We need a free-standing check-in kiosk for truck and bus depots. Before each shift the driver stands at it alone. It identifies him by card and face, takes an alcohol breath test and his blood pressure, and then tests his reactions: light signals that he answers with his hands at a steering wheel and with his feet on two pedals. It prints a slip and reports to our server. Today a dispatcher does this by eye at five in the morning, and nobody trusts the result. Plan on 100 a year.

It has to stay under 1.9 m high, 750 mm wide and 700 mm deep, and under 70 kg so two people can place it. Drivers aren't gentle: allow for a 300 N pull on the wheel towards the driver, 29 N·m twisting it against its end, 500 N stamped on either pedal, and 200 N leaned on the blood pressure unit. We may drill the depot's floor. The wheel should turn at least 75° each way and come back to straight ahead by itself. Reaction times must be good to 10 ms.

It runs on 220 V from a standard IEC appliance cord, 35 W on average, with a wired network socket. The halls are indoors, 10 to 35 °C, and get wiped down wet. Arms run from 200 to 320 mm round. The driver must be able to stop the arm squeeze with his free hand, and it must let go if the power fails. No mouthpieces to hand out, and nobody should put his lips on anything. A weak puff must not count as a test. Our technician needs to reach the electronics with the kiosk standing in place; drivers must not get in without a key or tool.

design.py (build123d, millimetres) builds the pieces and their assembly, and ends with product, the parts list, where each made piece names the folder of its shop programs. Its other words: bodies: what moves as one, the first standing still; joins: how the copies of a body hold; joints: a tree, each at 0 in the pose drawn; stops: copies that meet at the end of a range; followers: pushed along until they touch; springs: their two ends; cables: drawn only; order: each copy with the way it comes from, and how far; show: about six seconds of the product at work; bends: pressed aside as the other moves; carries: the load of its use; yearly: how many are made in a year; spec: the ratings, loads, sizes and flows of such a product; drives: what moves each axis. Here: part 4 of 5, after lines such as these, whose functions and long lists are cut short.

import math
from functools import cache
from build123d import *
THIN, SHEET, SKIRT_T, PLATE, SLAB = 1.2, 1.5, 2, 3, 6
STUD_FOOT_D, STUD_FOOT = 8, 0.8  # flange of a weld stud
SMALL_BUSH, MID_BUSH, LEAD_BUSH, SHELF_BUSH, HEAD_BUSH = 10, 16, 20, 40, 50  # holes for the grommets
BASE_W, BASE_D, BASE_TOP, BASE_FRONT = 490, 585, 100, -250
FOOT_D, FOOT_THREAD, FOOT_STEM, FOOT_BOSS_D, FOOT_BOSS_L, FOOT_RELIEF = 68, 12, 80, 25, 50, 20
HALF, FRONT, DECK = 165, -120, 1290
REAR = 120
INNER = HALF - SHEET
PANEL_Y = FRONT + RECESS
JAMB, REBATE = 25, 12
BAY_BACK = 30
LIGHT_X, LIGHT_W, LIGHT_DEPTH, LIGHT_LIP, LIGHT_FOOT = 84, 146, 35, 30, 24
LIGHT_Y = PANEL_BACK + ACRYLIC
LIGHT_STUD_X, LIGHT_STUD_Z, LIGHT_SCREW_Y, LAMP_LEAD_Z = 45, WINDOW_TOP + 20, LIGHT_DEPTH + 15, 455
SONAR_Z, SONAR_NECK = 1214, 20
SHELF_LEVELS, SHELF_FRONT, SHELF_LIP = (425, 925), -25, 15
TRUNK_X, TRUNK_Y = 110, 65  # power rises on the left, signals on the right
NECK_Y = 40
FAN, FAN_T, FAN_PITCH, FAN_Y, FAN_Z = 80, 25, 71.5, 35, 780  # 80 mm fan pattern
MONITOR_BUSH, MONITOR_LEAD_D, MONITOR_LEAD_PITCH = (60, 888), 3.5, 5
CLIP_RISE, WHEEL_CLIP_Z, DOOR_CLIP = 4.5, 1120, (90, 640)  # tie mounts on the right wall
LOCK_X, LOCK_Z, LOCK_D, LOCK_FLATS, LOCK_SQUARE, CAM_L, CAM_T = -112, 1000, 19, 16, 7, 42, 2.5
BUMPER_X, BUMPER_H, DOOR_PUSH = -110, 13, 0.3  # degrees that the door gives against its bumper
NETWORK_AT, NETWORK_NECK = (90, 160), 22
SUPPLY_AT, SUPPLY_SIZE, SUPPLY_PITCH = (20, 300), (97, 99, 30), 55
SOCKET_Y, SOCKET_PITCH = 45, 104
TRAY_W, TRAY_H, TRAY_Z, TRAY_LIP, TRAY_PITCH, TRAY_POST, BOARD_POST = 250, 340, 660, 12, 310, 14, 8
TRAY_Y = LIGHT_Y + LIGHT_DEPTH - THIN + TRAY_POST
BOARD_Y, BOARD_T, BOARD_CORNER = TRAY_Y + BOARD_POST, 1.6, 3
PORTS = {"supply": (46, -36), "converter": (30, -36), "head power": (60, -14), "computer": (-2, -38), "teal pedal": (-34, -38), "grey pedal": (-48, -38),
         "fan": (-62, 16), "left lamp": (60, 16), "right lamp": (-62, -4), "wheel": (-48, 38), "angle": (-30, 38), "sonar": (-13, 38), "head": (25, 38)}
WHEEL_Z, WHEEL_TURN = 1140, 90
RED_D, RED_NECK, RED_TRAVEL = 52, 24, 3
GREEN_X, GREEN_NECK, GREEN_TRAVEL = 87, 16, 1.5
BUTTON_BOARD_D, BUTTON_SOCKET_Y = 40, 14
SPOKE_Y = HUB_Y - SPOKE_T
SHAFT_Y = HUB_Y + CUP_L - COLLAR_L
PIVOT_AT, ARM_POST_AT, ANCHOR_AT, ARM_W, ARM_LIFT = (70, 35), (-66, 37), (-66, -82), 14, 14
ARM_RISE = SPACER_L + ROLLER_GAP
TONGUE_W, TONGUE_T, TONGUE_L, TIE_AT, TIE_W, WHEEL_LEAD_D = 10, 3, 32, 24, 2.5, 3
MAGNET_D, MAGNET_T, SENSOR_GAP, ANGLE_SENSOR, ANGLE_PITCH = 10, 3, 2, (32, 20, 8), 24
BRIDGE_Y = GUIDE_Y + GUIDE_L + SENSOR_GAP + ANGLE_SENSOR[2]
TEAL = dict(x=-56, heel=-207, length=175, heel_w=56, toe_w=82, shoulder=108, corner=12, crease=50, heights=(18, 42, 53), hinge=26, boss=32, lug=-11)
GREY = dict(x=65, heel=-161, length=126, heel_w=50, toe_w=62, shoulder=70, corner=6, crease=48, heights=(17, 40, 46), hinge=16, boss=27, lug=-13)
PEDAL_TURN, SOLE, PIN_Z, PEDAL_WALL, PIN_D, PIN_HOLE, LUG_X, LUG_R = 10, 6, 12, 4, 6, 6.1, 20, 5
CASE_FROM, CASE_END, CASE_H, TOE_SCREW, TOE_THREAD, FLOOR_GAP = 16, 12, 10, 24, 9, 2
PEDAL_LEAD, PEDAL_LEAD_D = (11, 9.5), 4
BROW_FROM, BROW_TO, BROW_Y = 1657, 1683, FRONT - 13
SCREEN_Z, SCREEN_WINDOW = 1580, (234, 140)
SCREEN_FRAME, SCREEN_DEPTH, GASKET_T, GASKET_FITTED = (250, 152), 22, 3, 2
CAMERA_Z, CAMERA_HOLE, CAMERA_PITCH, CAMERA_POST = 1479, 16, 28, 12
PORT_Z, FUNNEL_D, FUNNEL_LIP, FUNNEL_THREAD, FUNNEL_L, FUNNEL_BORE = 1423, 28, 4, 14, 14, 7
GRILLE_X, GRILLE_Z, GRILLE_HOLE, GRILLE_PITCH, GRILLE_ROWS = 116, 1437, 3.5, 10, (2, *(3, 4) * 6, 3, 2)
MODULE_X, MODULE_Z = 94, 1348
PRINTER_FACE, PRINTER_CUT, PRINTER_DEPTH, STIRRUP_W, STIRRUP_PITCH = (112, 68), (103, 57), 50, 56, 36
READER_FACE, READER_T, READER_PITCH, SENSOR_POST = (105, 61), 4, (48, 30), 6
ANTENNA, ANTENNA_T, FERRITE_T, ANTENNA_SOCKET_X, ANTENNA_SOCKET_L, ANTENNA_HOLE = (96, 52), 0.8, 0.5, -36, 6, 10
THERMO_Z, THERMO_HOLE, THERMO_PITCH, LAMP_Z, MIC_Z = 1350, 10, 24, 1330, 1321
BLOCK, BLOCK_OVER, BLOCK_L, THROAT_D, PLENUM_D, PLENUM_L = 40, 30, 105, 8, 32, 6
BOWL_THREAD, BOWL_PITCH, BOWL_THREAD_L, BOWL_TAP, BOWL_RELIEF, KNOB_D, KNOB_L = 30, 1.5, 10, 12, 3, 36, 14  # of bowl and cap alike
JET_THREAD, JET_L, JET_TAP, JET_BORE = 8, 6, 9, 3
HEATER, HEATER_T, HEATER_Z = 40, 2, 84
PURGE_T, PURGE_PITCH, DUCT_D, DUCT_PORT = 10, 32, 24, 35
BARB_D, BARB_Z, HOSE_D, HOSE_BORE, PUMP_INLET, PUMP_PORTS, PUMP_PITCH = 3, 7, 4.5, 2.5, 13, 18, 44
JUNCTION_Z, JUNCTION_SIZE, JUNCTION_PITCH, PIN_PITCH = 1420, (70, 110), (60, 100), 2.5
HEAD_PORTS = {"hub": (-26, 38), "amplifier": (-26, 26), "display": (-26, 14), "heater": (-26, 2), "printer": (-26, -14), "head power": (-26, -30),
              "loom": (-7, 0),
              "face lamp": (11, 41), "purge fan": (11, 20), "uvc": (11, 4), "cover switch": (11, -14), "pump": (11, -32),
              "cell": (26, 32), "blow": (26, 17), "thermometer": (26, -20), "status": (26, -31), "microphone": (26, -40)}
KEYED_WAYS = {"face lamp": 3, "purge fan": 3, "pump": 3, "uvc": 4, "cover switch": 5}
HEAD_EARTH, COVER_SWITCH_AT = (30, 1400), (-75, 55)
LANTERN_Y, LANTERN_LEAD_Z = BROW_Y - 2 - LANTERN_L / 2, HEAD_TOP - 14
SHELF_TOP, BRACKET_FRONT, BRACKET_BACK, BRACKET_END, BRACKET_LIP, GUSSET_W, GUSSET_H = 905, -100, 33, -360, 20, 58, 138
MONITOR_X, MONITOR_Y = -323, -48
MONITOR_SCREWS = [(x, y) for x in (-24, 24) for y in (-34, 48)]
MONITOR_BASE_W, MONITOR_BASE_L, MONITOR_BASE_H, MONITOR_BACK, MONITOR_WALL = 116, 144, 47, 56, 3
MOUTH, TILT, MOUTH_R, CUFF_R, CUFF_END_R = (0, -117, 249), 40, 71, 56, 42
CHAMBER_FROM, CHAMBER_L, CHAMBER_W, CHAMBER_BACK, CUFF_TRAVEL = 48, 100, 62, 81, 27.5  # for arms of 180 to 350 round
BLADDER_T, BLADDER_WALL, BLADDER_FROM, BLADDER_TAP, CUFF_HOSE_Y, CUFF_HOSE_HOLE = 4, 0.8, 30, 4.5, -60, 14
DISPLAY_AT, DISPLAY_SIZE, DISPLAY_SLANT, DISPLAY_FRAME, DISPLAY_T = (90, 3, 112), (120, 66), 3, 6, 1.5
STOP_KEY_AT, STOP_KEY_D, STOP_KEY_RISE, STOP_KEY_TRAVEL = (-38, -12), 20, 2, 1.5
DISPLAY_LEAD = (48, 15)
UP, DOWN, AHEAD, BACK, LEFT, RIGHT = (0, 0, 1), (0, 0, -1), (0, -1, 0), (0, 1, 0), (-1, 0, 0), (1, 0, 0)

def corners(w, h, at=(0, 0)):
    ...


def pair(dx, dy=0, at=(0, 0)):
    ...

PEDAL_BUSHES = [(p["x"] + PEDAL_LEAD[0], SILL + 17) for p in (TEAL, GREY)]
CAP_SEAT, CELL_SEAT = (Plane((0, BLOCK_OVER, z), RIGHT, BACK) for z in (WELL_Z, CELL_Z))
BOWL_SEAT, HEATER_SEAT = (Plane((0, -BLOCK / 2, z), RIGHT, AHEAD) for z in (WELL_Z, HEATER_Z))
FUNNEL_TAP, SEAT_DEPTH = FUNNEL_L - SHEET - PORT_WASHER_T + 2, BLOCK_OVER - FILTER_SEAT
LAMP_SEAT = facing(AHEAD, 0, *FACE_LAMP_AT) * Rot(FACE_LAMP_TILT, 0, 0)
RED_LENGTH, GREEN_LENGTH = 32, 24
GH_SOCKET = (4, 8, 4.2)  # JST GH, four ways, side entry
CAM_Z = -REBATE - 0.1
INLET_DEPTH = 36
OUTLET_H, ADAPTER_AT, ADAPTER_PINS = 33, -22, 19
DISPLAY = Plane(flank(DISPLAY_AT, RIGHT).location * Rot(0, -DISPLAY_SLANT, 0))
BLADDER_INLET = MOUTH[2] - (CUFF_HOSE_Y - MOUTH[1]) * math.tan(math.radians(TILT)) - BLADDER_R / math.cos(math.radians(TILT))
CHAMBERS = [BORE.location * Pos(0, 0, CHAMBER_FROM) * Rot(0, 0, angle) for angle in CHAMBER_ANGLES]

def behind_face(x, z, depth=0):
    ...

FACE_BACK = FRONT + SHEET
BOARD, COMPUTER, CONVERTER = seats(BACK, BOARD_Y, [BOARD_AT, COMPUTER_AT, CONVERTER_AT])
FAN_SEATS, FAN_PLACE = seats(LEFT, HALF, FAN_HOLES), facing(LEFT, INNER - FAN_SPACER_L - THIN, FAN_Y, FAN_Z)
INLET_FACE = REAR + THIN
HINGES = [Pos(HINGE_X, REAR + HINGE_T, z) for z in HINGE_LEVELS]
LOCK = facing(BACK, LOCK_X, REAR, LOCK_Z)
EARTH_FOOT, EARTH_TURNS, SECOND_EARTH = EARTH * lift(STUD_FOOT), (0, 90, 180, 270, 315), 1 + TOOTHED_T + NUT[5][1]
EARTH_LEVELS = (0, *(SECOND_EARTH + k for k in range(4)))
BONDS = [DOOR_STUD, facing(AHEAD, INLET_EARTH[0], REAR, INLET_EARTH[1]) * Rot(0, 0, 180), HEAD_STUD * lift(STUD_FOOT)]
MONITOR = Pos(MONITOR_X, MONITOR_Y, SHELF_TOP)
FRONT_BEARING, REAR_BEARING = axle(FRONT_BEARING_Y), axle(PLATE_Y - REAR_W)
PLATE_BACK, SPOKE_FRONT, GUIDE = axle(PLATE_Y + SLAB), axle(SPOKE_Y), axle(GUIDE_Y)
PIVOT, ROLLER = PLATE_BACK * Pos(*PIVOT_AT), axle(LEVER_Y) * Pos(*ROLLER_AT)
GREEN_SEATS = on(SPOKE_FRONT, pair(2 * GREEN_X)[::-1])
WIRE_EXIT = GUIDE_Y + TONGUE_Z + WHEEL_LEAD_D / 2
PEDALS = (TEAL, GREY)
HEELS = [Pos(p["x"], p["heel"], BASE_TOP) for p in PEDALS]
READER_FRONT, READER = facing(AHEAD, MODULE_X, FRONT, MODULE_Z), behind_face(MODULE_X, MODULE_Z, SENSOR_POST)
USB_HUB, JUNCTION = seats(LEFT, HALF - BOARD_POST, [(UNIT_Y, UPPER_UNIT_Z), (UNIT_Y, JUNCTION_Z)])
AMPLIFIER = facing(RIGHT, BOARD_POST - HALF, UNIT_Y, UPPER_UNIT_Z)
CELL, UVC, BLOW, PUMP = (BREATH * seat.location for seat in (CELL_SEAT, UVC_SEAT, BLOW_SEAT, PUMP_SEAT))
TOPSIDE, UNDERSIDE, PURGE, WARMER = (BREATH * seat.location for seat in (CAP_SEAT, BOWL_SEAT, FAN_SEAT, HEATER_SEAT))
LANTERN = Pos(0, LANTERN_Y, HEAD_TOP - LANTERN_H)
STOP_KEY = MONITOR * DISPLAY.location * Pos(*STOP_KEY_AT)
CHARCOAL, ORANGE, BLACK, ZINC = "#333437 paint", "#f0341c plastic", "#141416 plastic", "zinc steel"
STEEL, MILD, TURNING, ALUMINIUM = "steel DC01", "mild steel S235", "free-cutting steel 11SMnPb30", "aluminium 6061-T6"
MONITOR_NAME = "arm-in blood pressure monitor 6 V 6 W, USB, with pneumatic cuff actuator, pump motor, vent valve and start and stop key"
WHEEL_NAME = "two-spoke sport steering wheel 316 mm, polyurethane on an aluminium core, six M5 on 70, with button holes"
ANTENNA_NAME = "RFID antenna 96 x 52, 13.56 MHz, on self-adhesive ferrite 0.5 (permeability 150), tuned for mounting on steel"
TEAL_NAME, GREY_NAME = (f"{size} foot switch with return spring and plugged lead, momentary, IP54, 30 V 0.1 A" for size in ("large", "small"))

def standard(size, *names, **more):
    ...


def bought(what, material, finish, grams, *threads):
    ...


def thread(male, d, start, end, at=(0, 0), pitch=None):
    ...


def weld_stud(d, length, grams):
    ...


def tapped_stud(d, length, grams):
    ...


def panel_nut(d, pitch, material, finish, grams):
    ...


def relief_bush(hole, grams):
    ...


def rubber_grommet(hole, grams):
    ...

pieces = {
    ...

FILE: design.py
    **standard("STUD M8x20", "Column stud", finish=CHARCOAL),
    **standard("CLINCH M4", "Jamb nut", "Bay nut", "Shelf nut", "Door nut", "Cover nut"),
    **standard("CLINCH M6", "Bracket nut"),
    **standard("STANDOFF M3x8", "Board standoff", "Unit standoff"),
    **standard("STANDOFF M4x14", "Tray standoff"),
    **standard("INSERT M4x8", "Guide insert", "Hood insert", "Side block insert"),
    **standard("BEARING 6004", "Bearing outer ring", "Bearing inner ring"),
    **standard("BEARING 6204", "Rear bearing outer ring", "Rear bearing inner ring"),
    **standard("BEARING 626", "Roller outer ring", "Roller inner ring"),
    **standard("ORING 8x1.5", "Port seal"),
    "Status lamp": bought("LED 3 mm on a self-adhesive carrier 16 x 7, 2 V 0.02 W", "PC", "clear", 0.4),
    "Panel stud": weld_stud(4, 10, 1), "Screen stud": weld_stud(4, 8, 0.8), "Bonding stud": weld_stud(4, 8, 0.8), "Earth stud": weld_stud(5, 20, 3.3),
    "Small stud": weld_stud(3, 8, 0.5),
    "Block stud": weld_stud(4, 8, 0.8),
    "Column washer": bought("toothed lock washer DIN 6797 A 8.4", "spring steel", ZINC, 0.8),
    "Arm washer": bought("wide washer ISO 7093 M6", MILD, ZINC, 2.8),
    "Roller spacer": bought("spacer 6.2 x 10 x 1", MILD, ZINC, 0.4),
    "Guide tie": bought("cable tie 2.5 x 100", "PA6", "white plastic", 0.3),
    "Shaft washer": bought("wedge-locking washer pair M16, 17 x 25.4 x 3.4", "steel C45", ZINC, 7),
    "Fan spacer": bought("spacer 4.3 x 7 x 2.5", "brass C360", "brass", 0.5),
    "Door bumper": bought("self-adhesive rubber bumper 11 x 13", "rubber EPDM", "black rubber", 1),
    "Wheel lead tie": bought("self-adhesive tie mount 19 x 19 with cable tie", "PA6", "white plastic", 1),
    "Door lead tie": bought("self-adhesive tie mount 19 x 19, with cable tie", "PA6", "white plastic", 1),
    "Red button nut": panel_nut(RED_NECK, 1.5, "PA6", BLACK, 2), "Green button nut": panel_nut(GREEN_NECK, 1, "brass C360", "black paint", 3),
    "Sensor nut": panel_nut(SONAR_NECK, 1, "PA6", BLACK, 1), "Network nut": panel_nut(NETWORK_NECK, 1.5, "PA6", BLACK, 1),
    "Lock nut": panel_nut(LOCK_D, 1, "zinc", ZINC, 5),
    "Camera boss": tapped_stud(2.5, CAMERA_POST, 1), "Thermometer boss": tapped_stud(2.5, SENSOR_POST, 0.5), "Reader boss": tapped_stud(3, SENSOR_POST, 0.6),
    "Cord grommet": rubber_grommet(MID_BUSH, 2), "Monitor grommet": relief_bush(LEAD_BUSH, 2), "Shelf grommet": rubber_grommet(SHELF_BUSH, 3),
    "Neck grommet": rubber_grommet(HEAD_BUSH, 4), "Pedal grommet": relief_bush(SMALL_BUSH, 0.6), "Lamp grommet": rubber_grommet(SMALL_BUSH, 0.4),
    "Box grommet": rubber_grommet(SMALL_BUSH, 0.5),
    "Earth lug": bought("ring terminal M5", "copper", "tin", 1), "Bonding lug": bought("ring terminal M4", "copper", "tin", 1),
    "Earth washer": bought("toothed lock washer DIN 6797 A 5.3", "spring steel", ZINC, 0.3),
    "Bonding washer": bought("toothed lock washer DIN 6797 A 4.3", "spring steel", ZINC, 0.2),
    "Hub key": bought("parallel key DIN 6885 A 6 x 6 x 18", "steel C45", "steel", 5),
    "Levelling foot": bought("bolt-down levelling foot M12 x 50, pad 68, with floor lug, packed with its M8 drop-in anchor, washer and screw", MILD,
                             "black paint", 290, thread(True, FOOT_THREAD, 30, FOOT_STEM)),
    "Buffer": bought("rubber bush 6 x 18 x 14 with steel sleeve", "rubber NR", "black rubber", 6),
    "Jamb leaf": bought("screw-on hinge 44 x 44, 180 degrees", "zinc", "black paint", 30),
    "Door leaf": bought("screw-on hinge 44 x 44, 180 degrees", "zinc", "black paint", 26),
    "Lock body": bought("quarter-turn cam lock 19 mm with key and detent", "zinc", "chrome", 18, thread(True, LOCK_D, 0, -REBATE, pitch=1)),
    "Lock barrel": bought("quarter-turn cam lock 19 mm with key and detent", "zinc", "chrome", 12, thread(False, 4, CAM_Z - CAM_T + 0.3, CAM_Z - CAM_T + 10)),
    "Lock cam": bought("flat cam 42 mm for a cam lock", MILD, ZINC, 15),
    "Fan frame": bought("fan 80 x 25 with brushless motor, 12 V 1.2 W, and guard", "PBT-GF30", BLACK, 55),
    "Fan rotor": bought("fan 80 x 25 with brushless motor, 12 V 1.2 W, and guard", "PBT-GF30", BLACK, 25),
    "Purge fan frame": bought("fan 40 x 10 with brushless motor, 12 V 0.7 W", "PBT-GF30", BLACK, 10),
    "Purge fan rotor": bought("fan 40 x 10 with brushless motor, 12 V 0.7 W", "PBT-GF30", BLACK, 5),
    "Red button body": bought("mushroom push button 52 mm, momentary, 24 V 1 A", "PC", BLACK, 24, thread(True, RED_NECK, 0, RED_LENGTH - 8, pitch=1.5)),
    "Red button cap": bought("mushroom push button 52 mm, momentary, 24 V 1 A", "PC", "#e8101c plastic", 12),
    "Green button body": bought("push button 16 mm, momentary, green ring, potted lead, 24 V 1 A", "PC", "#0d5a2a plastic", 8,
                                thread(True, GREEN_NECK, 0, GREEN_LENGTH - 8, pitch=1)),
    "Green button cap": bought("push button 16 mm, momentary, green ring, potted lead, 24 V 1 A", "stainless steel 304", "stainless steel", 3),
    "Button board": bought("push-on terminal board 40 mm for push buttons, with JST GH socket, four ways", "FR4", "#1c6b3a plastic", 5),
    "Wheel plug": bought("JST GH plug, four ways, on high-flex cable", "PA6", "white plastic", 0.2),
    "Angle sensor": bought("contactless magnetic angle sensor 5 V 0.05 W, potted, with centring spigot 8, 0.5 to 4.5 V out", "PBT-GF30", BLACK, 9,
                           *(thread(False, 3, 0, ANGLE_SENSOR[2] - 2, place) for place in pair(ANGLE_PITCH))),
    "Angle magnet": bought("disc magnet 10 x 3, magnetised across its diameter", "neodymium", "nickel", 1.8),
    "Spoke plate": bought(WHEEL_NAME, ALUMINIUM, "#141416 paint", 480),
    "Wheel rim": bought(WHEEL_NAME, "polyurethane", BLACK, 380),
    "Teal base": bought(TEAL_NAME, "PA6-GF30", "#1f9a98 plastic", 170, thread(False, 4, 0, TOE_THREAD, (0, TEAL["length"] - TOE_SCREW))),
    "Teal treadle": bought(TEAL_NAME, "PA6-GF30", "#1f9a98 plastic", 120),
    "Teal pin": bought(TEAL_NAME, MILD, ZINC, 16),
    "Grey base": bought(GREY_NAME, "PA6-GF30", "#93999c plastic", 110, thread(False, 4, 0, TOE_THREAD, (0, GREY["length"] - TOE_SCREW))),
    "Grey treadle": bought(GREY_NAME, "PA6-GF30", "#93999c plastic", 70),
    "Grey pin": bought(GREY_NAME, MILD, ZINC, 14),
    "Presence sensor": bought("ultrasonic distance sensor 5 V 0.1 W", "ABS", BLACK, 14, thread(True, SONAR_NECK, 0, 20, pitch=1)),
    "Lamp strip": bought("LED strip 350 mm, 12 V 1.7 W, self-adhesive", "FR4", "white plastic", 8),
    "Face lamp": bought("LED strip 100 mm, 12 V 1.5 W, self-adhesive", "FR4", "white plastic", 3),
    "Computer": bought("fanless Pico-ITX computer with Wi-Fi and Ethernet, 5 V 8 W", "FR4", "#1c6b3a plastic", 130),
    "Converter": bought("step-down converter module 12 V to 5 V 5 A", "FR4", "#1d4f9c plastic", 30),
    "Power supply": bought("enclosed power supply 220 V to 12 V 75 W with terminal cover", "aluminium 5052-H32", "aluminium", 260,
                           *(thread(False, 3, 0, 6, place) for place in pair(0, SUPPLY_PITCH))),
    "Mains inlet": bought("IEC C14 inlet 250 V with filter, 2 A fuse and two-pole switch", "PA6-GF30 V0", BLACK, 55),
    "Network socket": bought("RJ45 panel coupler", "ABS", BLACK, 16, thread(True, NETWORK_NECK, 0, -28, pitch=1.5)),
    "Socket strip": bought("twin socket outlet 250 V 10 A, shuttered", "PC V0", "white plastic", 90),
    "Monitor adapter": bought("plug-in adapter 220 V to 6 V 6 W, double insulated", "PC V0", BLACK, 70),
    "Touchscreen": bought("open-frame touch display 10.1 inch, 12 V 5 W", "glass", "#0b0b0d plastic", 520),
    "Camera": bought("USB camera module 5 MP, 5 V 1 W", "FR4", BLACK, 14),
    "Speaker": bought("oval loudspeaker 8 Ohm 3 W", STEEL, "black paint", 55),
    "Printer": bought("panel thermal printer 58 mm with key-locked paper door, 12 V 2 A peak, USB", "ABS", "#24272d plastic", 200,
                      *(thread(False, 3, PRINTER_DEPTH, PRINTER_DEPTH - 8, place) for place in pair(STIRRUP_PITCH))),
    "Card reader": bought("RFID reader module 13.56 MHz for a remote antenna, USB, 5 V 0.5 W", "FR4", "#1d4f9c plastic", 12),
    "Reader antenna": bought(ANTENNA_NAME, "FR4", "#1d4f9c plastic", 8),
    "Antenna ferrite": bought(ANTENNA_NAME, "ferrite", BLACK, 11),
    "Thermometer": bought("infrared thermometer module, I2C, 5 V", "FR4", BLACK, 4),
    "Microphone": bought("electret microphone capsule 9.7 mm", "aluminium 5052-H32", "black paint", 1),
    "Breath filter": bought("nanofibre filter disc 25 mm", "felt", "white felt", 0.2),
    "Alcohol cell": bought("fuel-cell alcohol sensor module 5 V, flanged, with zero-drift amplifier and shorting FET, 0.5 to 4.5 V out", "PP", BLACK, 11),
    "UVC source": bought("UVC diode module 275 nm, 12 V 1 W, flanged, sealed by a quartz window", ALUMINIUM, "aluminium", 10),
    "Blow sensor": bought("gauge pressure sensor 100 Pa, 5 V, amplified, M5 port", "PBT-GF30", BLACK, 6, thread(True, 5, -6, 0)),
    "Outlet jet": bought("slotted brass jet M8, bore 3", "brass C360", "brass", 3.5, thread(True, JET_THREAD, -JET_L, 0)),
    "Block heater": bought("self-adhesive PTC heater 40 x 40, 12 V 6 W, with thermostat at 45 C and thermal fuse", ALUMINIUM, "aluminium", 10),
    "Sampling pump": bought("micro diaphragm pump 12 V 1 W", "PA6", "#c9ccd0 plastic", 35),
    "Sample hose": {**bought("silicone hose 4.5 x 2.5, 115 long", "silicone", "clear", 1), "flexible": True},
    "Exhaust hose": {**bought("silicone hose 4.5 x 2.5, 205 long", "silicone", "clear", 2), "flexible": True},
    "USB hub": bought("powered USB hub board, five ports, 12 V", "FR4", "#1c6b3a plastic", 28),
    "Amplifier": bought("class D stereo amplifier board 12 V 2 x 3 W", "FR4", "#1d4f9c plastic", 22),
    "Cover switch": bought("plunger interlock switch 30 V 3 A", "PBT-GF30", BLACK, 15),
    "Monitor base": bought(MONITOR_NAME, "ABS", "#8f9294 plastic", 420, *(thread(False, 4, 0, 10, place) for place in MONITOR_SCREWS)),
    "Monitor housing": bought(MONITOR_NAME, "ABS", "#e6e7e4 plastic", 900),
    "Cuff sleeve": bought(MONITOR_NAME, "PA6", "#86968b plastic", 320),
    "Cuff bladder": bought(MONITOR_NAME, "TPU", "#758276 plastic", 40),
    "Monitor display": bought(MONITOR_NAME, "PC", "#4b4c5c plastic", 30),
    "Monitor stop key": bought(MONITOR_NAME, "ABS", "#7c2c44 plastic", 2),
    "Cuff chamber": bought(MONITOR_NAME, "TPU", "#667066 plastic", 30),
    "Cuff pump": bought(MONITOR_NAME, STEEL, ZINC, 70),
    "Cuff valve": bought(MONITOR_NAME, STEEL, "black paint", 15),
    "Cuff board": bought(MONITOR_NAME, "FR4", "#1c6b3a plastic", 20),
}
pieces["Breath funnel"]["threads"] = [thread(True, FUNNEL_THREAD, 2, FUNNEL_L, pitch=1)]
for name in ("Filter bowl", "Filter cap"):
    pieces[name]["threads"] = [thread(True, BOWL_THREAD, BOWL_RELIEF, BOWL_THREAD_L, pitch=BOWL_PITCH)]
pieces["Breath block"]["threads"] = [thread(False, FUNNEL_THREAD, 0, FUNNEL_TAP, pitch=1),
                                     *({"male": False, "d": BOWL_THREAD, "pitch": BOWL_PITCH, "from": seat.origin, "to": seat.offset(-BOWL_TAP).origin}
                                       for seat in (BOWL_SEAT, CAP_SEAT))]


def n(name, *numbers):
    """Copies of a piece: one number counts from the first, two give the first and the last."""
    first, last = (1, *numbers)[-2:] if numbers else (1, 1)
    return [f"{name}-{k}" for k in range(first, last + 1)]


def one(*names):
    return [name + "-1" for name in names]

def join(kind, copies, *others):
    return [[copy, other, kind] for copy in copies for other in others]


def join_each(kind, copies, others):
    return [[copy, other, kind] for copy, other in zip(copies, others)]


def spot(place, x=0, y=0, z=0):
    return tuple(round(v, 3) for v in (place * Pos(x, y, z)).position)


WALLS, HEAD_WALLS = one("Left side", "Right side"), one("Left head side", "Right head side")
joins = [
    # MIG stitch welds on base, column and head; tight seams at the skirts' butts and round the top deck; spot welds on the doublers and shelf lips
    *join("weld", one("Front skirt", "Rear skirt") + n("Foot boss", 4), "Base plate-1"),
    *join("weld", one("Front skirt"), "Rear skirt-1"),
    *join("weld", WALLS + one("Pedal bay"), "Column floor-1"),
    *join_each("weld", n("Cheek", 2), WALLS),
    *join("weld", n("Cheek", 2), "Front panel-1", "Pedal bay-1"),
    *join("weld", one("Front panel", "Wheel doubler", "Top deck") + n("Shelf", 2), *WALLS),
    *join("weld", one("Pedal bay", "Wheel doubler", "Top deck"), "Front panel-1"),
    *join("weld", one("Bracket doubler"), "Left side-1"),
    *join("weld", HEAD_WALLS, "Head shell-1"),
    # Capacitor-discharge studs leave no mark on the front
    *join("weld", n("Panel stud", 4), "Front panel-1"),
    *join("weld", n("Screen stud", 4) + n("Small stud", 6) + n("Block stud", 2) + n("Camera boss", 4) + n("Reader boss", 4) + n("Thermometer boss", 2),
          "Head shell-1"),
    *join_each("weld", one("Earth stud", "Bonding stud"), one("Pedal bay", "Left head side")),
    *join("press", n("Column stud", 6), "Column floor-1"),
    *join("press", n("Jamb nut", 2), "Left side-1"),
    *join("press", n("Jamb nut", 3, 8) + n("Fan stud", 4), "Right side-1"),
    *join("press", n("Bay nut", 4), "Pedal bay-1"),
    *join("press", n("Shelf nut", 2), "Shelf-1"),
    *join("press", n("Bracket nut", 4), "Bracket doubler-1"),
    *join("press", n("Housing stud", 4), "Wheel doubler-1"),
    *join("press", n("Tray standoff", 2), "Light box-1"),
    *join("press", n("Tray standoff", 3, 4), "Light box-2"),
    *join("press", n("Board standoff", 10), "Electronics tray-1"),
    *join("press", n("Door nut", 4) + one("Cover stud"), "Door-1"),
    *join("press", ["Cover stud-2"], "Inlet panel-1"),
    *join("press", n("Head stud", 4), "Top deck-1"),
    *join("press", n("Cover nut", 3) + n("Unit standoff", 7, 8), "Left head side-1"),
    *join("press", n("Cover nut", 4, 6) + n("Unit standoff", 6), "Right head side-1"),
    # Steering unit: posts 0.03 tight and dowels m6 in reamed holes, key P9
    *join("press", n("Plate dowel", 4), "Stop plate-1"),
    *join_each("press", n("Anchor post", 2) + one("Hub key"), one("Stop plate", "Centring arm", "Steering shaft")),
    *join("glue", one("Angle magnet"), "Cable guide-1"),
    *join("tie", one("Guide tie"), "Cable guide-1"),
    *join("solder", one("Button board"), "Red button body-1"),
    *join("glue", one("Dust ring"), "Front panel-1"),
    *join("press", one("Guide insert"), "Cable guide-1"),
    *join_each("press", n("Hood insert", 12), n("Hood boss", 12)),
    *join("press", n("Side block insert", 2), "Side block-1"),
    *join("press", n("Side block insert", 3, 4), "Side block-2"),
    # Solvent cement on the ABS hood; hot melt behind the microphone; the rest is self-adhesive or taped
    *join("glue", one("Wheel lead tie", "Door lead tie"), "Right side-1"),
    *join("glue", one("Door bumper"), "Shelf-2"),
    *join("glue", n("Hood boss", 3), "Right wing-1"),
    *join("glue", n("Hood boss", 4, 6), "Left wing-1"),
    *join("glue", n("Hood boss", 7, 12), "Hood roof-1", "Hood soffit-1"),
    *join_each("glue", n("Lamp strip", 2) + one("Face lamp"), n("Light box", 2) + one("Lamp housing")),
    *join_each("glue", one("Lamp window", "Block heater"), one("Lamp housing", "Breath block")),
    *join("glue", one("Antenna ferrite", "Reader window", "Screen gasket", "Printer gasket", "Status lamp", "Microphone", "Port washer"), "Head shell-1"),
    *join("press", one("Sample hose"), "Alcohol cell-1", "Sampling pump-1"),
    *join("press", one("Exhaust hose"), "Sampling pump-1", "Exhaust duct-1"),
    *join_each("press", one("Monitor adapter", "Wheel plug"), one("Socket strip", "Button board")),
]
# Hub, buffer, arm, roller, stop plate, cam and set screws and the housing's nuts are locked with medium threadlocker, which is not listed as a join

bodies = {
    "frame": [],
    "wheel": one("Steering shaft", "Hub key", "Wheel hub", "Bearing inner ring", "Bearing sleeve", "Rear bearing inner ring", "Steering lever", "Shaft washer",
                 "Shaft nut", "Cable guide", "Guide insert", "Set screw", "Angle magnet", "Guide tie", "Spoke plate", "Wheel rim", "Red button body",
                 "Red button nut", "Button board", "Wheel plug")
    + n("Shaft spacer", 2) + n("Hub screw", 6) + n("Green button body", 2) + n("Green button nut", 2),
    "centring arm": ["Anchor post-2", *one("Centring arm", "Roller inner ring", "Roller spacer", "Roller screw")], "roller": one("Roller outer ring"),
    "red button": one("Red button cap"), "left button": ["Green button cap-1"], "right button": ["Green button cap-2"],
    "teal pedal": one("Teal treadle"), "grey pedal": one("Grey treadle"), "stop key": one("Monitor stop key"),
    "door": one("Door", "Lock body", "Lock nut", "Cover stud", "Bonding lug", "Bonding washer", "Bonding nut") + n("Door nut", 4) + n("Door leaf",
            2) + n("Door screw", 4),
    "cam": one("Lock barrel", "Lock cam", "Cam washer", "Cam screw"), "fan": one("Fan rotor"), "purge fan": one("Purge fan rotor"),
    **{f"cuff {k}": [f"Cuff chamber-{k}"] for k in (1, 2, 3)},
}


def joint(name, kind, parent, point, axis, span=None, moves=None, **more):
    return {"name": name, "type": kind, "on": parent, "moves": moves or name, "at": list(point), "axis": list(axis), **({"range": span} if span else {}),
            **more}


PEDAL_NAMES = ("teal", "grey")
joints = [
    joint("wheel", "hinge", "frame", spot(FRONT_BEARING), BACK, [-WHEEL_TURN, WHEEL_TURN]),
    joint("centring arm", "hinge", "frame", spot(PIVOT, z=ARM_RISE), AHEAD, [0, ARM_LIFT]),
    joint("roller", "hinge", "centring arm", spot(ROLLER), BACK),
    joint("red button", "slide", "wheel", spot(SPOKE_FRONT), BACK, [0, RED_TRAVEL]),
    *[joint(f"{side} button", "slide", "wheel", spot(seat), BACK, [0, GREEN_TRAVEL]) for side, seat in zip(("left", "right"), GREEN_SEATS)],
    *[joint(f"{name} pedal", "hinge", "frame", spot(heel, 0, p["hinge"], PIN_Z), LEFT, [0, PEDAL_TURN]) for name, heel, p in zip(PEDAL_NAMES, HEELS, PEDALS)],
    joint("stop key", "slide", "frame", spot(STOP_KEY), -DISPLAY.z_dir, [0, STOP_KEY_TRAVEL]),
    *[joint(f"cuff {k}", "slide", "frame", spot(MONITOR * place, CUFF_R, 0, CHAMBER_L / 2), -Plane(place).x_dir, [0, CUFF_TRAVEL])
      for k, place in enumerate(CHAMBERS, 1)],
    joint("door", "hinge", "frame", spot(HINGES[0]), DOWN, [-DOOR_PUSH, 180], after={"lock": 90}, holds_by=one("Lock cam", "Left side")),
    joint("lock", "hinge", "door", spot(LOCK), AHEAD, [0, 90], "cam", holds_by=["Lock barrel-1", "Lock body-1"]),
    joint("fan", "hinge", "frame", spot(FAN_PLACE), LEFT),
    joint("purge fan", "hinge", "frame", spot(PURGE), BACK),
]


# ---------------------------------------------------------------- wiring

def way_points(d, route, body="frame"):
    """Points and directions along straight runs, with bends of up to six diameters' radius."""
    points = [Vector(p) for p in route]
    ways = [(b - a).normalized() for a, b in zip(points, points[1:])]
    room = [(b - a).length * (0.9 if k in (0, len(ways) - 1) else 0.47) for k, (a, b) in enumerate(zip(points, points[1:]))]
    out = [(points[0], ways[0])]
    for k in range(1, len(ways)):
        reach = min(room[k - 1], room[k], max(6 * d * math.tan(math.radians(ways[k - 1].get_angle(ways[k])) / 2), 3 * d))
        out += [(points[k] - ways[k - 1] * reach, ways[k - 1]), (points[k] + ways[k] * reach, ways[k])]
    return [[body, [round(v, 2) for v in point], [round(v, 4) for v in way]] for point, way in [*out, (points[-1], ways[-1])]]


def lead(d, colour, *route, body="frame", then=()):
    return {"d": d, "finish": f"{colour} plastic", "through": way_points(d, route, body) + list(then)}


def twin(*route):
    """A red and a black wire side by side, from two pins of which the red one's is the upper."""
    points, wires = [Vector(p) for p in route], []
    for colour, side in (("red", Vector(0.8, 0.8, PIN_PITCH / 2)), ("black", -Vector(0.8, 0.8, PIN_PITCH / 2))):
        run, way = [point + side for point in points], (points[-1] - points[-2]).normalized()
        run[0] = points[0] + Vector(0, 0, side.Z)
        run[-1] -= way * side.dot(way)
        wires.append(lead(WIRE, colour, *map(tuple, run)))
    return wires


def across(start, end, y):
    """From one socket to another that both face the rear, by a loop at y."""
    return [start, (start[0], y, start[2]), (end[0], y, end[2]), end]


def port(name):
    return spot(BOARD, *PORTS[name], BOARD_T)


def from_below(lane, end, y):
    """Up through the lower shelf, forward to the tray and into a socket on it."""
    return [(*lane, SHELF_LEVELS[0] + 45), (lane[0], y, SHELF_LEVELS[0] + 110), (lane[0], y, end[2]), (end[0], y, end[2]), end]


def to_above(start, lane, y):
    """From a socket on the tray to the rear corner, and up through the upper shelf."""
    return [start, (start[0], y, start[2]), (lane[0], y, start[2]), (lane[0], y, SHELF_LEVELS[1] - 100), (*lane, SHELF_LEVELS[1] - 45)]


def neck(lane, x, y, top):
    """From a rear corner through the opening into the head."""
    return [(*lane, DECK - 110), (x, NECK_Y + y, DECK - 50), (x, NECK_Y + y, top)]


def power(x, y):
    return (x - TRUNK_X, TRUNK_Y + y)


def signal(x, y):
    return (TRUNK_X + x, TRUNK_Y + y)


def head_port(name, rise=0):
    (x, y), empty = HEAD_PORTS[name], KEYED_WAYS.get(name, 2) - 2
    return spot(JUNCTION, x, y - empty * PIN_PITCH / 2 + rise, BOARD_T)


def hub_socket(x, y):
    return spot(USB_HUB, x, y, BOARD_T + 7)


def off_wall(start, x, y):
    """Out from a unit on the head's wall to x, then toward the face as far as y."""
    return [start, (x, start[1], start[2]), (x, y, start[2])]


def off_junction(name, x, rise=0):
    """Straight out of a socket on the head junction, as far as x."""
    start = head_port(name, rise)
    return [start, (x, *start[1:])]


def to_face(start, x, y, end):
    """From a unit on the head's wall into a socket behind the face."""
    return [*off_wall(start, x, y), (end[0], y, end[2]), end]


def lug_end(place, d, turn=0, k=0):
    return spot(place * Rot(0, 0, turn), 0, -d - 10, k + 2)


EARTH_GREEN, WIRE = "#7fae2a", 1.6
INLET_BACK, SUPPLY_EDGE, SUPPLY_Y = INLET_FACE - INLET_DEPTH, SUPPLY_AT[1] - SUPPLY_SIZE[1] / 2, REAR - 10
LUGS = [lug_end(EARTH_FOOT, 5, turn, level) for level, turn in zip(EARTH_LEVELS, EARTH_TURNS)]
DOOR_LUG, INLET_LUG, HEAD_LUG = (lug_end(place, 4) for place in BONDS)
MONITOR_REAR = MONITOR_Y + MONITOR_BASE_L / 2
SCREEN_SOCKETS = [spot(behind_face(0, SCREEN_Z, -SHEET), x, 0, SCREEN_DEPTH + 6) for x in (-60, -30, 60)]
PRINTER_SOCKETS = [(40 - MODULE_X, FRONT - GASKET_FITTED + PRINTER_DEPTH, MODULE_Z + z) for z in (12, -12)]
CAMERA_SOCKET = spot(behind_face(0, CAMERA_Z, CAMERA_POST), -5, 6, BOARD_T + 2.5)
AMPLIFIER_WAYS = [spot(AMPLIFIER, x, y, BOARD_T + 10) for x, y in corners(34, 36)]
SWITCH_WAYS = [(COVER_SWITCH_AT[0] + x, COVER_SWITCH_AT[1], DECK + SHEET + STUD_FOOT + 36) for x in (-4, 4)]
ETHERNET, USB_UP, USB_MONITOR, AUDIO = (spot(COMPUTER, x, -36, BOARD_T + 6) for x in (-28, -8, 10, 28))
VIDEO, SERIAL, COMPUTER_SUPPLY = spot(COMPUTER, -48, 0, BOARD_T + 4), spot(COMPUTER, -30, 31, BOARD_T + 8), spot(COMPUTER, 30, 31, BOARD_T + 8)


def from_computer(socket, drop, lane, y):
    """Down out of a socket at the computer's edge, and across to the rear corner."""
    z = socket[2] - drop
    return [socket, (*socket[:2], z), (socket[0], y, z), (lane[0], y, z), (lane[0], y, SHELF_LEVELS[1] - 100), (*lane, SHELF_LEVELS[1] - 45)]


def monitor_lead(x, y):
    """Behind the bracket and through the left wall."""
    y += MONITOR_BUSH[0]
    return [(MONITOR_X + x, MONITOR_REAR, SHELF_TOP + 12), (MONITOR_X + x, y, SHELF_TOP + 12), (MONITOR_X + 25, y, SHELF_TOP + 12),
            (MONITOR_X + 70, y, MONITOR_BUSH[1])]


def lamp_leads(x, socket):
    pad, inside, aside = LAMP_LEAD_Z + 22, LIGHT_Y + 16, 1.15 * x
    return twin(socket, (socket[0], -30, socket[2]), (aside, -30, socket[2]), (aside, -30, 520), (x, -30, LAMP_LEAD_Z), (x, inside, LAMP_LEAD_Z),
                (x, inside, pad), (x, TRAY_Y - TRAY_POST - 1, pad))


def on_wheel(*points):
    """Points and directions that turn with the wheel, given across, up and back from the front of the spokes."""
    return [["wheel", spot(SPOKE_FRONT, *point), (-way[0], way[2], way[1])] for point, way in points]


def in_monitor(*route):
    return [spot(MONITOR, *point) for point in route]


PLUG_DEPTH, CUP_FLOOR = RED_LENGTH + BOARD_T + GH_SOCKET[2] / 2, SHAFT_Y - SPOKE_Y
EXIT_DEPTH, BEND = WIRE_EXIT - SPOKE_Y, 3 * WHEEL_LEAD_D


def pedal_lead(pedal, bush, lane, socket, y):
    x, z = bush[0], BASE_TOP + PEDAL_LEAD[1]
    case_end = pedal["heel"] + pedal["length"] - CASE_END
    return lead(PEDAL_LEAD_D, "black", (x, case_end, z), (x, BAY_BACK - 50, z), (x, BAY_BACK - 18, bush[1]), (x, lane[1], bush[1]), (*lane, bush[1]),
                *from_below(lane, port(socket), y))


# Leads to 2.5 are single wires; from 3 they are sheathed cables of two cores or more.
# Supply rails
#   220 V, 0.16 A on average: C14 inlet with filter, 2 A fuse and two-pole switch; it feeds the power supply and the monitor's socket. The switch stops everything.
#       Earth: inlet to the M5 stud, under a nut of its own, and from there to supply, inlet panel, door and head;
#       toothed washers on the column's studs bite into the base. Earth studs are masked against the powder.
#   12 V, 6 A from the power supply (1.9 A on average, 4.8 A at most, while printing), fused 5 A on the input board: converter, fans, lamps, pump, UVC,
#       and through the head junction the display, printer, USB hub, amplifier and the breath block's heater.
#   5 V, 5 A from the converter: computer. 5 V, 0.1 A from the input board's regulator: its controller and the sensors.
#   6 V, 1 A from the adapter: the monitor, whose own board drives the cuff's pump and vent valve and reports by USB.
# Stop: the key on the monitor's flank, under the driver's free hand, cuts the cuff's pump and drops its vent valve open; the valve also opens when power fails.
#   The cuff is the only drive that acts on a person; the red button on the wheel is a reaction input.
# Input board: MOSFET outputs for fan, left and right lamp (a lead each), sampling pump, purge fan, face lamp and UVC (head loom; UVC through the cover switch);
#   inputs for the three wheel buttons (cable through the shaft), angle sensor, two pedals and presence sensor (a lead each), and by the head loom for
#   alcohol cell and blow sensor (both amplified at the block), microphone, thermometer and status lamp; a serial lead to the computer's 5 V TTL header.
#   JST VH: supply, converter, head power. JST XH: fan and lamps (2 ways), angle and presence sensors (3), wheel (4), loom (14). JST PH: pedals (2), serial (3).
# Head junction: 16 cores arrive (head power 2, loom 14) and 34 leave by 15 sockets. JST VH, 10 A: printer. JST XH, 3 A: hub, amplifier, display, heater (2 ways),
#   and on the loom's 12 V face lamp, purge fan and pump (3), UVC (4) and the cover switch in series with it (5). JST PH, which no 12 V socket takes: alcohol
#   cell (3), blow sensor (3), thermometer (4), status lamp and microphone. The sensors' ground runs apart from the loads' as far as the input board.
# Computer: HDMI to the display, USB to the hub (touch, camera, printer, card reader with its antenna's lead),
#   audio to the amplifier and its two speakers, Ethernet to the inlet panel.
cables = [
    *[lead(2.5, colour, (x, INLET_BACK, z), (x, y, z), (end, y, z), (end, y, 222), (end, SUPPLY_Y, 222), (end, SUPPLY_Y, SUPPLY_EDGE))
      for colour, x, y, z, end in (("brown", -68, 68, 168, -20), ("blue", -68, 62, 152, -10))],
    lead(6.5, "grey", (-94, INLET_BACK, 160), (-94, 56, 160), (*power(4, -9), 260), (*power(4, -9), 452), (8 - SOCKET_PITCH / 2, 56, 452)),
    lead(2.5, EARTH_GREEN, (-80, INLET_BACK, 168), (-80, 50, 168), (-80, 50, 225), (*LUGS[0][:2], 260), LUGS[0]),
    lead(2.5, EARTH_GREEN, LUGS[3], (0, *LUGS[3][1:]), (0, LUGS[3][1], 228), (0, SUPPLY_Y, 228), (0, SUPPLY_Y, SUPPLY_EDGE)),
    lead(2.5, EARTH_GREEN, LUGS[1], (-100, *LUGS[1][1:]), (*power(-9, -6), 340), *neck(power(-9, -6), -12, -10, DECK + 50),
         (HEAD_LUG[0], HEAD_LUG[1], DECK + 50), HEAD_LUG),
    lead(2.5, EARTH_GREEN, LUGS[2], (*LUGS[2][:2], 345), (*power(5, 10), 380), (*power(5, 10), 640), (-70, DOOR_CLIP[0], 690),
         (INNER - CLIP_RISE, DOOR_CLIP[0], 690),
         (INNER - CLIP_RISE, DOOR_CLIP[0], 600), (120, DOOR_CLIP[0], 560), (120, DOOR_CLIP[0], 520), then=[["door", DOOR_LUG, UP]]),
    lead(2.5, EARTH_GREEN, LUGS[4], (INLET_LUG[0], LUGS[4][1], LUGS[4][2] + LUGS[4][0] - INLET_LUG[0]), (INLET_LUG[0], LUGS[4][1], 245), (*INLET_LUG[:2], 245),
         INLET_LUG),
    lead(5, "red", (45, SUPPLY_Y, SUPPLY_EDGE), (45, SUPPLY_Y, 205), (45, power(-6, 6)[1], 205), (*power(-6, 6), 205),
         *from_below(power(-6, 6), port("supply"), -15)),
    lead(4, "red", *across(port("converter"), spot(CONVERTER, -12, 12, BOARD_T + 10), -20)),
    lead(4, "red", *across(spot(CONVERTER, 12, 12, BOARD_T + 10), COMPUTER_SUPPLY, -10)),
    lead(3.5, "grey", *across(port("computer"), SERIAL, -20)),
    lead(5, "red", *to_above(port("head power"), power(0, 6), -22), *neck(power(0, 6), -10, 4, DECK + 75), (35, 8, DECK + 70),
         *off_junction("head power", 115)[::-1]),
    lead(7, "black", *to_above(port("head"), signal(-8, 6), 5), *neck(signal(-8, 6), 0, 13, DECK + 30), (118, head_port("loom")[1], DECK + 30),
         *off_junction("loom", 118)[::-1]),
    lead(5, "blue", (NETWORK_AT[0], INLET_FACE - 28, NETWORK_AT[1]), (NETWORK_AT[0], signal(-6, 6)[1], NETWORK_AT[1]), (*signal(-6, 6), 240),
         (*signal(-6, 6), 470),
         (*ETHERNET[:2], 505), ETHERNET),
    lead(5.5, "black", VIDEO, (signal(2, 9)[0], *VIDEO[1:]), (signal(2, 9)[0], 10, VIDEO[2]), (*signal(2, 9), 700), *neck(signal(2, 9), 11, 4, DECK + 70),
         (60, 44, DECK + 130),
         (60, 44, SCREEN_Z), SCREEN_SOCKETS[0]),
    lead(4, "black", *from_computer(USB_UP, 22, signal(10, 3), 12), *neck(signal(10, 3), 13, -6, DECK + 50), (85, 25, DECK + 110),
         (85, *hub_socket(-15, -17)[1:]), hub_socket(-15, -17)),
    lead(3.5, "grey", *from_computer(AUDIO, 34, signal(10, -5), 0), *neck(signal(10, -5), -2, -12, DECK + 65), (-80, 27, DECK + 120),
         (-80, *AMPLIFIER_WAYS[2][1:]), AMPLIFIER_WAYS[2]),
    lead(MONITOR_LEAD_D, "black", *monitor_lead(-12, MONITOR_LEAD_PITCH / 2), (ADAPTER_AT, MONITOR_BUSH[0] + MONITOR_LEAD_PITCH / 2, MONITOR_BUSH[1]),
         (ADAPTER_AT, MONITOR_BUSH[0] + MONITOR_LEAD_PITCH / 2, 600),
         (ADAPTER_AT, SOCKET_Y, 550),
         (ADAPTER_AT, SOCKET_Y, SHELF_LEVELS[0] + OUTLET_H + 50)),
    lead(MONITOR_LEAD_D, "grey", *monitor_lead(-2, -MONITOR_LEAD_PITCH / 2), (-135, MONITOR_BUSH[0] - MONITOR_LEAD_PITCH / 2, MONITOR_BUSH[1]), (-135, 20, 820),
         (-135, 20, 520), (USB_MONITOR[0], 20, 520),
         (*USB_MONITOR[:2], 520), USB_MONITOR),
    pedal_lead(TEAL, PEDAL_BUSHES[0], signal(-4, -8), "teal pedal", -10),
    pedal_lead(GREY, PEDAL_BUSHES[1], signal(6, 0), "grey pedal", -22),
    *lamp_leads(-LIGHT_X, port("left lamp")),
    *lamp_leads(LIGHT_X, port("right lamp")),
    lead(3, "black", *across((INNER - 15, FAN_Y - FAN / 2, port("fan")[2]), port("fan"), -25)),
    lead(3.5, "black", *to_above(port("sonar"), signal(2, -10), -8), (*signal(2, -10), SONAR_Z), (signal(2, -10)[0], -65, SONAR_Z), (0, -65, SONAR_Z),
         (0, PANEL_Y + 20, SONAR_Z)),
    lead(3, "black", *to_above(port("angle"), signal(-5, -9), -17), (*signal(-5, -9), 1020), (0, BRIDGE_Y - ANGLE_SENSOR[2] / 2, 1080),
         (0, BRIDGE_Y - ANGLE_SENSOR[2] / 2, WHEEL_Z - ANGLE_SENSOR[1] / 2)),
    # The buttons' cable hangs in a slack loop between its ties on the right wall and on the guide, and lies a half turn in the hub, to reach the plug
    lead(WHEEL_LEAD_D, "black", *to_above(port("wheel"), signal(-11, -3), -28), (*signal(-11, -3), 1175), (INNER - CLIP_RISE, WIRE_EXIT, 1175),
         (INNER - CLIP_RISE, WIRE_EXIT, 1000), (70, WIRE_EXIT, 1000),
         then=on_wheel(((0, -TONGUE_L, EXIT_DEPTH), BACK), ((0, -BEND, EXIT_DEPTH), BACK), ((0, 0, EXIT_DEPTH - BEND), DOWN), ((0, 0, CUP_FLOOR), DOWN),
                       ((0, -BEND, CUP_FLOOR - BEND), AHEAD), ((BEND, -2 * BEND, PLUG_DEPTH + 3), RIGHT), ((2 * BEND, -BEND, PLUG_DEPTH + 2), BACK),
                       ((2 * BEND, 2, PLUG_DEPTH + 1), BACK), ((GH_SOCKET[0] / 2 + 3, BUTTON_SOCKET_Y, PLUG_DEPTH), LEFT))),
    *[lead(3, "black", *((s * x, SPOKE_Y + depth, WHEEL_Z) for x, depth in ((GREEN_X - 6, 20), (70, 20), (52, 11), (17, 11), (17, RED_LENGTH))), body="wheel")
      for s in (-1, 1)],
    # In the monitor: hoses from the pump through the vent valve to the bladder and from there to the pressure sensor; leads of pump, valve and display
    lead(4, "white", *in_monitor((33, 15, 18), (47, 15, 18), (47, -12, 10), (23, -12, 10))),
    lead(4, "white", *in_monitor((5, -12, 17), (5, -12, 32), (0, CUFF_HOSE_Y, 32), (0, CUFF_HOSE_Y, BLADDER_INLET))),
    lead(3, "white", *in_monitor((22, -36, 22.6), (22, -36, 33), (BLADDER_TAP, CUFF_HOSE_Y, 33), (BLADDER_TAP, CUFF_HOSE_Y, BLADDER_INLET))),
    *twin(*in_monitor((-37, 15, 18), (-46, 15, 18), (-42, -32, 22), (-29, -32, 22), (-29, -32, 13.6))),
    *twin(*in_monitor((-6, -12, 12), (-15, -12, 12), (-15, -26, 24), (-15, -26, 13.6))),
    lead(3, "grey", *in_monitor((-6, -45, 13.6), (-4.5, CUFF_HOSE_Y, 34), (-4.5, CUFF_HOSE_Y, 66), (66, -25, 85)),
         *(spot(MONITOR * DISPLAY.location, *DISPLAY_LEAD, z) for z in (-22, -DISPLAY_T))),
    lead(3.5, "black", *to_face(hub_socket(15, 17), 120, -50, SCREEN_SOCKETS[1])),
    lead(3.5, "black", *off_wall(hub_socket(15, 0), 110, -42), (70, -80, CAMERA_SOCKET[2]), (45, *CAMERA_SOCKET[1:]), CAMERA_SOCKET),
    lead(3.5, "black", *to_face(hub_socket(15, -17), 128, -60, spot(READER, -20, 0, BOARD_T + 6))),
    lead(3, "black", *across(spot(READER_FRONT, ANTENNA_SOCKET_X, 0, FERRITE_T - ANTENNA_SOCKET_L), spot(READER, 14, 0, BOARD_T + 6), FRONT + 28)),
    lead(3.5, "black", *off_wall(hub_socket(-15, 0), 72, -20), (72, -20, PRINTER_SOCKETS[0][2]), (PRINTER_SOCKETS[0][0], -20, PRINTER_SOCKETS[0][2]),
         PRINTER_SOCKETS[0]),
    # From the head junction: each lead has its own plug, and each core its own pin
    lead(3.5, "black", *off_junction("hub", 125), (125, head_port("hub")[1], hub_socket(-15, 17)[2]), (138, *hub_socket(-15, 17)[1:]), hub_socket(-15, 17)),
    lead(3.5, "black", *off_junction("amplifier", 112), (112, head_port("amplifier")[1], 1500), (-100, 16, 1500), (-100, *AMPLIFIER_WAYS[3][1:]),
         AMPLIFIER_WAYS[3]),
    lead(3.5, "black", *off_junction("display", 102), (102, 24, 1520), (SCREEN_SOCKETS[2][0], -30, SCREEN_Z), SCREEN_SOCKETS[2]),
    *twin(*off_junction("heater", 48), (48, head_port("heater")[1], 1385), (48, spot(WARMER)[1], 1385), (*spot(WARMER)[:2], 1385), spot(WARMER, z=HEATER_T + 3)),
    lead(4, "red", *off_junction("printer", 76), (76, 40, 1345), (PRINTER_SOCKETS[1][0], -12, PRINTER_SOCKETS[1][2]), PRINTER_SOCKETS[1]),
    *twin(*off_wall(head_port("face lamp"), 94, -15), (94, -15, LANTERN_LEAD_Z), (0, -15, LANTERN_LEAD_Z), (0, BROW_Y - 20, LANTERN_LEAD_Z),
          spot(LANTERN * LAMP_SEAT, z=-15), spot(LANTERN * LAMP_SEAT)),
    lead(3, "black", *off_junction("purge fan", 60), (40, *spot(PURGE, z=PURGE_T / 2)[1:]), spot(PURGE, -BLOCK / 2, 0, PURGE_T / 2)),
    *twin(*off_junction("uvc", 84), (60, *spot(UVC)[1:]), spot(UVC, z=13)),
    *[lead(WIRE, "#7a3fb0", *off_junction("cover switch", 62, rise), (way[0], 14, 1395 + rise), (*way[:2], 1370 + rise), way)
      for way, rise in zip(SWITCH_WAYS, (PIN_PITCH / 2, -PIN_PITCH / 2))],
    *twin(*off_junction("pump", 88), (80, -45, 1372), (*spot(PUMP, z=PUMP_INLET)[:2], 1372), spot(PUMP, 0, 34, PUMP_INLET)),
    lead(3, "black", *off_junction("cell", 100), (60, spot(CELL)[1], PORT_Z + 62), (0, spot(CELL)[1], PORT_Z + 62), spot(CELL, z=17)),
    lead(3, "black", *off_junction("blow", 100), (60, *spot(BLOW)[1:]), spot(BLOW, z=18)),
    lead(3.5, "grey", *to_face(head_port("thermometer"), 108, -80, spot(behind_face(0, THERMO_Z, SENSOR_POST), 0, 0, BOARD_T + 5))),
    *twin(*to_face(head_port("status"), 116, -48, (0, FACE_BACK + 5, LAMP_Z))),
    *twin(*to_face(head_port("microphone"), 123, -40, (0, FACE_BACK + 5, MIC_Z))),
    lead(3, "black", *to_face(AMPLIFIER_WAYS[0], -125, -60, (-GRILLE_X, FACE_BACK + STUD_FOOT + 22, GRILLE_Z))),
    lead(3, "black", *to_face(AMPLIFIER_WAYS[1], -118, -68, (GRILLE_X, FACE_BACK + STUD_FOOT + 22, GRILLE_Z))),
]


# ---------------------------------------------------------------- order of assembly

def put(copies, way=None, travel=60, *moves):
    """A step; further moves lead on out of the cabinet."""
    step = {"put": [copies] if isinstance(copies, str) else copies}
    if moves:
        return {**step, "path": [[travel * v for v in way], *map(list, moves)]}
    return {**step, "from": list(way), "travel": travel} if way else step


def group(name, first, *steps):
    return {"group": name, "steps": [put(first), *steps]}


def threaded(copies):
    return {"put": copies, "in_place": "threaded"}


OUT = (0, 320, 0)  # through the door or the head's rear opening


def shift(x=0, y=0, z=0):
    return (x, y, z)


def bond(k):
    return [f"Bonding {part}-{k}" for part in ("lug", "washer", "nut")]


def light_box_steps(k, inward):
    aside = [shift(z=34), shift(y=35), shift(x=inward * 34), OUT]
    return [group(f"light box {k}", f"Light box-{k}", put(n("Tray standoff", 2 * k - 1, 2 * k), AHEAD), put(f"Lamp strip-{k}", AHEAD),
                  put(f"Box grommet-{k}", AHEAD)),
            put(f"White panel-{k}", BACK, 12, *aside), put(f"@light box {k}", BACK, 12, *aside)]


def pedal_steps(k, name):
    return [put(one(f"{name} base", f"{name} treadle", f"{name} pin"), UP, 10, shift(y=-300)), put(f"Heel screw-{k}", UP), put(f"Toe screw-{k}", DOWN)]


def wing_steps(k, name, side):
    inward, bosses, ears = tuple(-v for v in side), (3 * k - 2, 3 * k), (2 * k - 1, 2 * k)
    return [group(f"side block {k}", f"Side block-{k}", put(n("Side block insert", *ears), inward)),
            group(name, f"{name}-1", put(n("Hood boss", *bosses), inward), put(n("Hood insert", *bosses), inward), put(f"@side block {k}", side),
                  put(n("Side block screw", *ears), inward))]


order = [
    put("Base plate-1"), put("Front skirt-1", DOWN), put("Rear skirt-1", DOWN), put(n("Foot boss", 4), DOWN),
    group("left wall", "Left side-1", put(n("Jamb nut", 2), AHEAD, 30, shift(x=60)), put(one("Cheek", "Bracket doubler"), RIGHT),
          put(n("Bracket nut", 4), RIGHT)),
    group("right wall", "Right side-1", put(n("Jamb nut", 3, 8), AHEAD, 30, shift(x=-60)), put(n("Fan stud", 4), RIGHT), put("Cheek-2", LEFT)),
    group("bay", "Pedal bay-1", put(n("Bay nut", 4), DOWN, 320), put("Earth stud-1", BACK)),
    group("doubler", "Wheel doubler-1", put(n("Housing stud", 4), AHEAD)),
    group("front", "Front panel-1", put(n("Panel stud", 4), BACK), put("@doubler", BACK)),
    group("lower shelf", "Shelf-1", put(n("Shelf nut", 2), DOWN)),
    group("deck", "Top deck-1", put(n("Head stud", 4), DOWN)),
    group("column", "Column floor-1", put(n("Column stud", 6), UP), put("@bay", UP), put("@left wall", LEFT), put("@front", RIGHT, 360),
          put("@lower shelf", RIGHT, 360), put("Shelf-2", RIGHT, 360), put("@right wall", RIGHT), put("@deck", UP)),
    *[step for k in (1, 2, 3, 4) for step in [group(f"foot {k}", f"Levelling foot-{k}", put(f"Foot nut-{k}", UP)), put(f"@foot {k}", DOWN)]],
    put("@column", UP), put(n("Column washer", 6), DOWN, 120), put(n("Column nut", 6), DOWN, 120), put("Cord grommet-1", UP),
    put(n("Shelf grommet", 4), UP, 20, OUT), put(n("Pedal grommet", 2), BACK, 320), put("Monitor grommet-1", LEFT),
    *light_box_steps(1, 1), *light_box_steps(2, -1), put(n("Panel nut", 4), BACK, 320), put(n("Light box screw", 4), UP, 50, OUT),
    put("Presence sensor-1", AHEAD), put("Sensor nut-1", BACK, 320), put("Dust ring-1", AHEAD),
    put(n("Fan spacer", 4), LEFT, 70, OUT), put("Fan filter-1", LEFT, 70, OUT), put("Fan grille-1", LEFT, 70, OUT),
    put(one("Wheel lead tie", "Door lead tie"), LEFT, 50, OUT), put("Door bumper-1", BACK), put(one("Fan frame", "Fan rotor"), LEFT, 70, OUT),
    put(n("Fan nut", 4), LEFT, 40, OUT),
    *pedal_steps(1, "Teal"), *pedal_steps(2, "Grey"),
    group("housing", "Bearing housing-1", put(one("Bearing outer ring", "Bearing inner ring"), BACK, 80), put("Bearing sleeve-1", BACK, 80),
          put(one("Rear bearing outer ring", "Rear bearing inner ring"), BACK)),
    put("@housing", BACK, 320), put(n("Housing nut", 4), BACK, 320),
    group("stop plate", "Stop plate-1", put(n("Plate dowel", 2), AHEAD), put(n("Plate dowel", 3, 4), BACK), put("Anchor post-1", BACK),
          put(n("Buffer", 2), BACK), put(n("Buffer screw", 2), BACK)),
    put("@stop plate", BACK, 320), put(n("Stop plate screw", 4), BACK, 320),
    group("shaft", "Steering shaft-1", put("Hub key-1", LEFT), put("Wheel hub-1", BACK, 200), put("Shaft spacer-1", BACK, 160)),
    put("@shaft", AHEAD, 200), put("Shaft spacer-2", BACK, 320),
    *[put(part, BACK, 320) for part in one("Steering lever", "Shaft washer", "Shaft nut")],
    group("arm", "Centring arm-1", put("Anchor post-2", AHEAD), put("Roller spacer-1", AHEAD), put(one("Roller outer ring", "Roller inner ring"), AHEAD),
          put("Roller screw-1", AHEAD), put("Arm bush-1", AHEAD)),
    *[put(part, BACK, 320) for part in ("@arm", "Arm washer-1", "Arm screw-1")], put("Centring spring-1", RIGHT, 40, OUT),
    group("guide", "Cable guide-1", put("Guide insert-1", LEFT), put("Angle magnet-1", BACK)),

    put("@guide", BACK, 320), put("Set screw-1", LEFT, 40, OUT), {"put": one("Guide tie"), "in_place": "tied"},
    group("sensor", "Sensor bridge-1", put("Angle sensor-1", AHEAD, 100), put(n("Angle sensor screw", 2), BACK)),
    put("@sensor", BACK, 320), put(n("Bridge screw", 2), BACK, 320),
    group("rim", one("Spoke plate", "Wheel rim"), put(one("Red button body", "Red button cap"), AHEAD),
          *[put([f"Green button body-{k}", f"Green button cap-{k}"], AHEAD) for k in (1, 2)], put(one("Red button nut") + n("Green button nut", 2), BACK),
          put("Button board-1", BACK), put("Wheel plug-1", LEFT)),
    put("@rim", AHEAD, 80), put(n("Hub screw", 6), AHEAD),
    group("tray", "Electronics tray-1", put(n("Board standoff", 10), AHEAD), put(one("Input board", "Computer", "Converter"), BACK),
          put(n("Board screw", 10), BACK)),
    put("@tray", BACK, 320), put(n("Tray screw", 4), BACK, 320),
    put("Socket strip-1", UP, 10, OUT), put(n("Socket screw", 2), UP, 40, OUT), put("Monitor adapter-1", UP, 30, OUT),
    *[put(part, BACK, 200) for part in one("Earth lug", "Earth washer", "Earth nut") + n("Earth lug", 2, 5) + ["Earth washer-2", "Earth nut-2"]],
    group("inlet", "Inlet panel-1", put("Cover stud-2", BACK), *[put(part, AHEAD) for part in bond(2)],
          put(one("Mains inlet", "Network socket"), BACK), put(n("Inlet screw", 2), BACK), put(n("Inlet nut", 2) + one("Network nut"), AHEAD),
          put("Power supply-1", AHEAD), put(n("Supply screw", 2), BACK)),
    put("@inlet", BACK), put(n("Inlet panel screw", 4), BACK),
    *wing_steps(1, "Right wing", RIGHT), *wing_steps(2, "Left wing", LEFT),
    group("lamp", "Lamp housing-1", put("Face lamp-1", AHEAD, 4.5, shift(z=40)), put("Lamp window-1", UP)),
    group("roof", "Hood roof-1", put(n("Hood boss", 7, 12), DOWN), put(n("Hood insert", 7, 12), DOWN), put("Hood soffit-1", DOWN), put("@lamp", DOWN),
          put(n("Lamp screw", 2), DOWN)),
    group("left head wall", "Left head side-1", put(n("Cover nut", 3), AHEAD, 30, shift(x=60)), put(n("Unit standoff", 7, 8), LEFT),
          put("Bonding stud-1", RIGHT)),
    group("right head wall", "Right head side-1", put(n("Cover nut", 4, 6), AHEAD, 30, shift(x=-60)), put(n("Unit standoff", 6), RIGHT)),
    group("breath", "Breath block-1", put("Breath filter-1", UP), put("Filter cap-1", UP), put("Outlet jet-1", BACK),
          put("Port seal-1", UP), put("Alcohol cell-1", UP), put(n("Block screw", 2), UP),
          put("Port seal-2", RIGHT), put(one("UVC source", "Blow sensor"), RIGHT), put(n("Block screw", 3, 4), RIGHT),
          put("Sampling pump-1", LEFT), put(n("Block screw", 5, 6), LEFT), put(one("Block bracket", "Block heater"), DOWN), put(n("Block screw", 7, 8), DOWN),
          put(one("Purge fan frame", "Purge fan rotor"), BACK), put("Exhaust duct-1", BACK), put(n("Duct screw", 4), BACK, 160),
          threaded(one("Sample hose", "Exhaust hose"))),
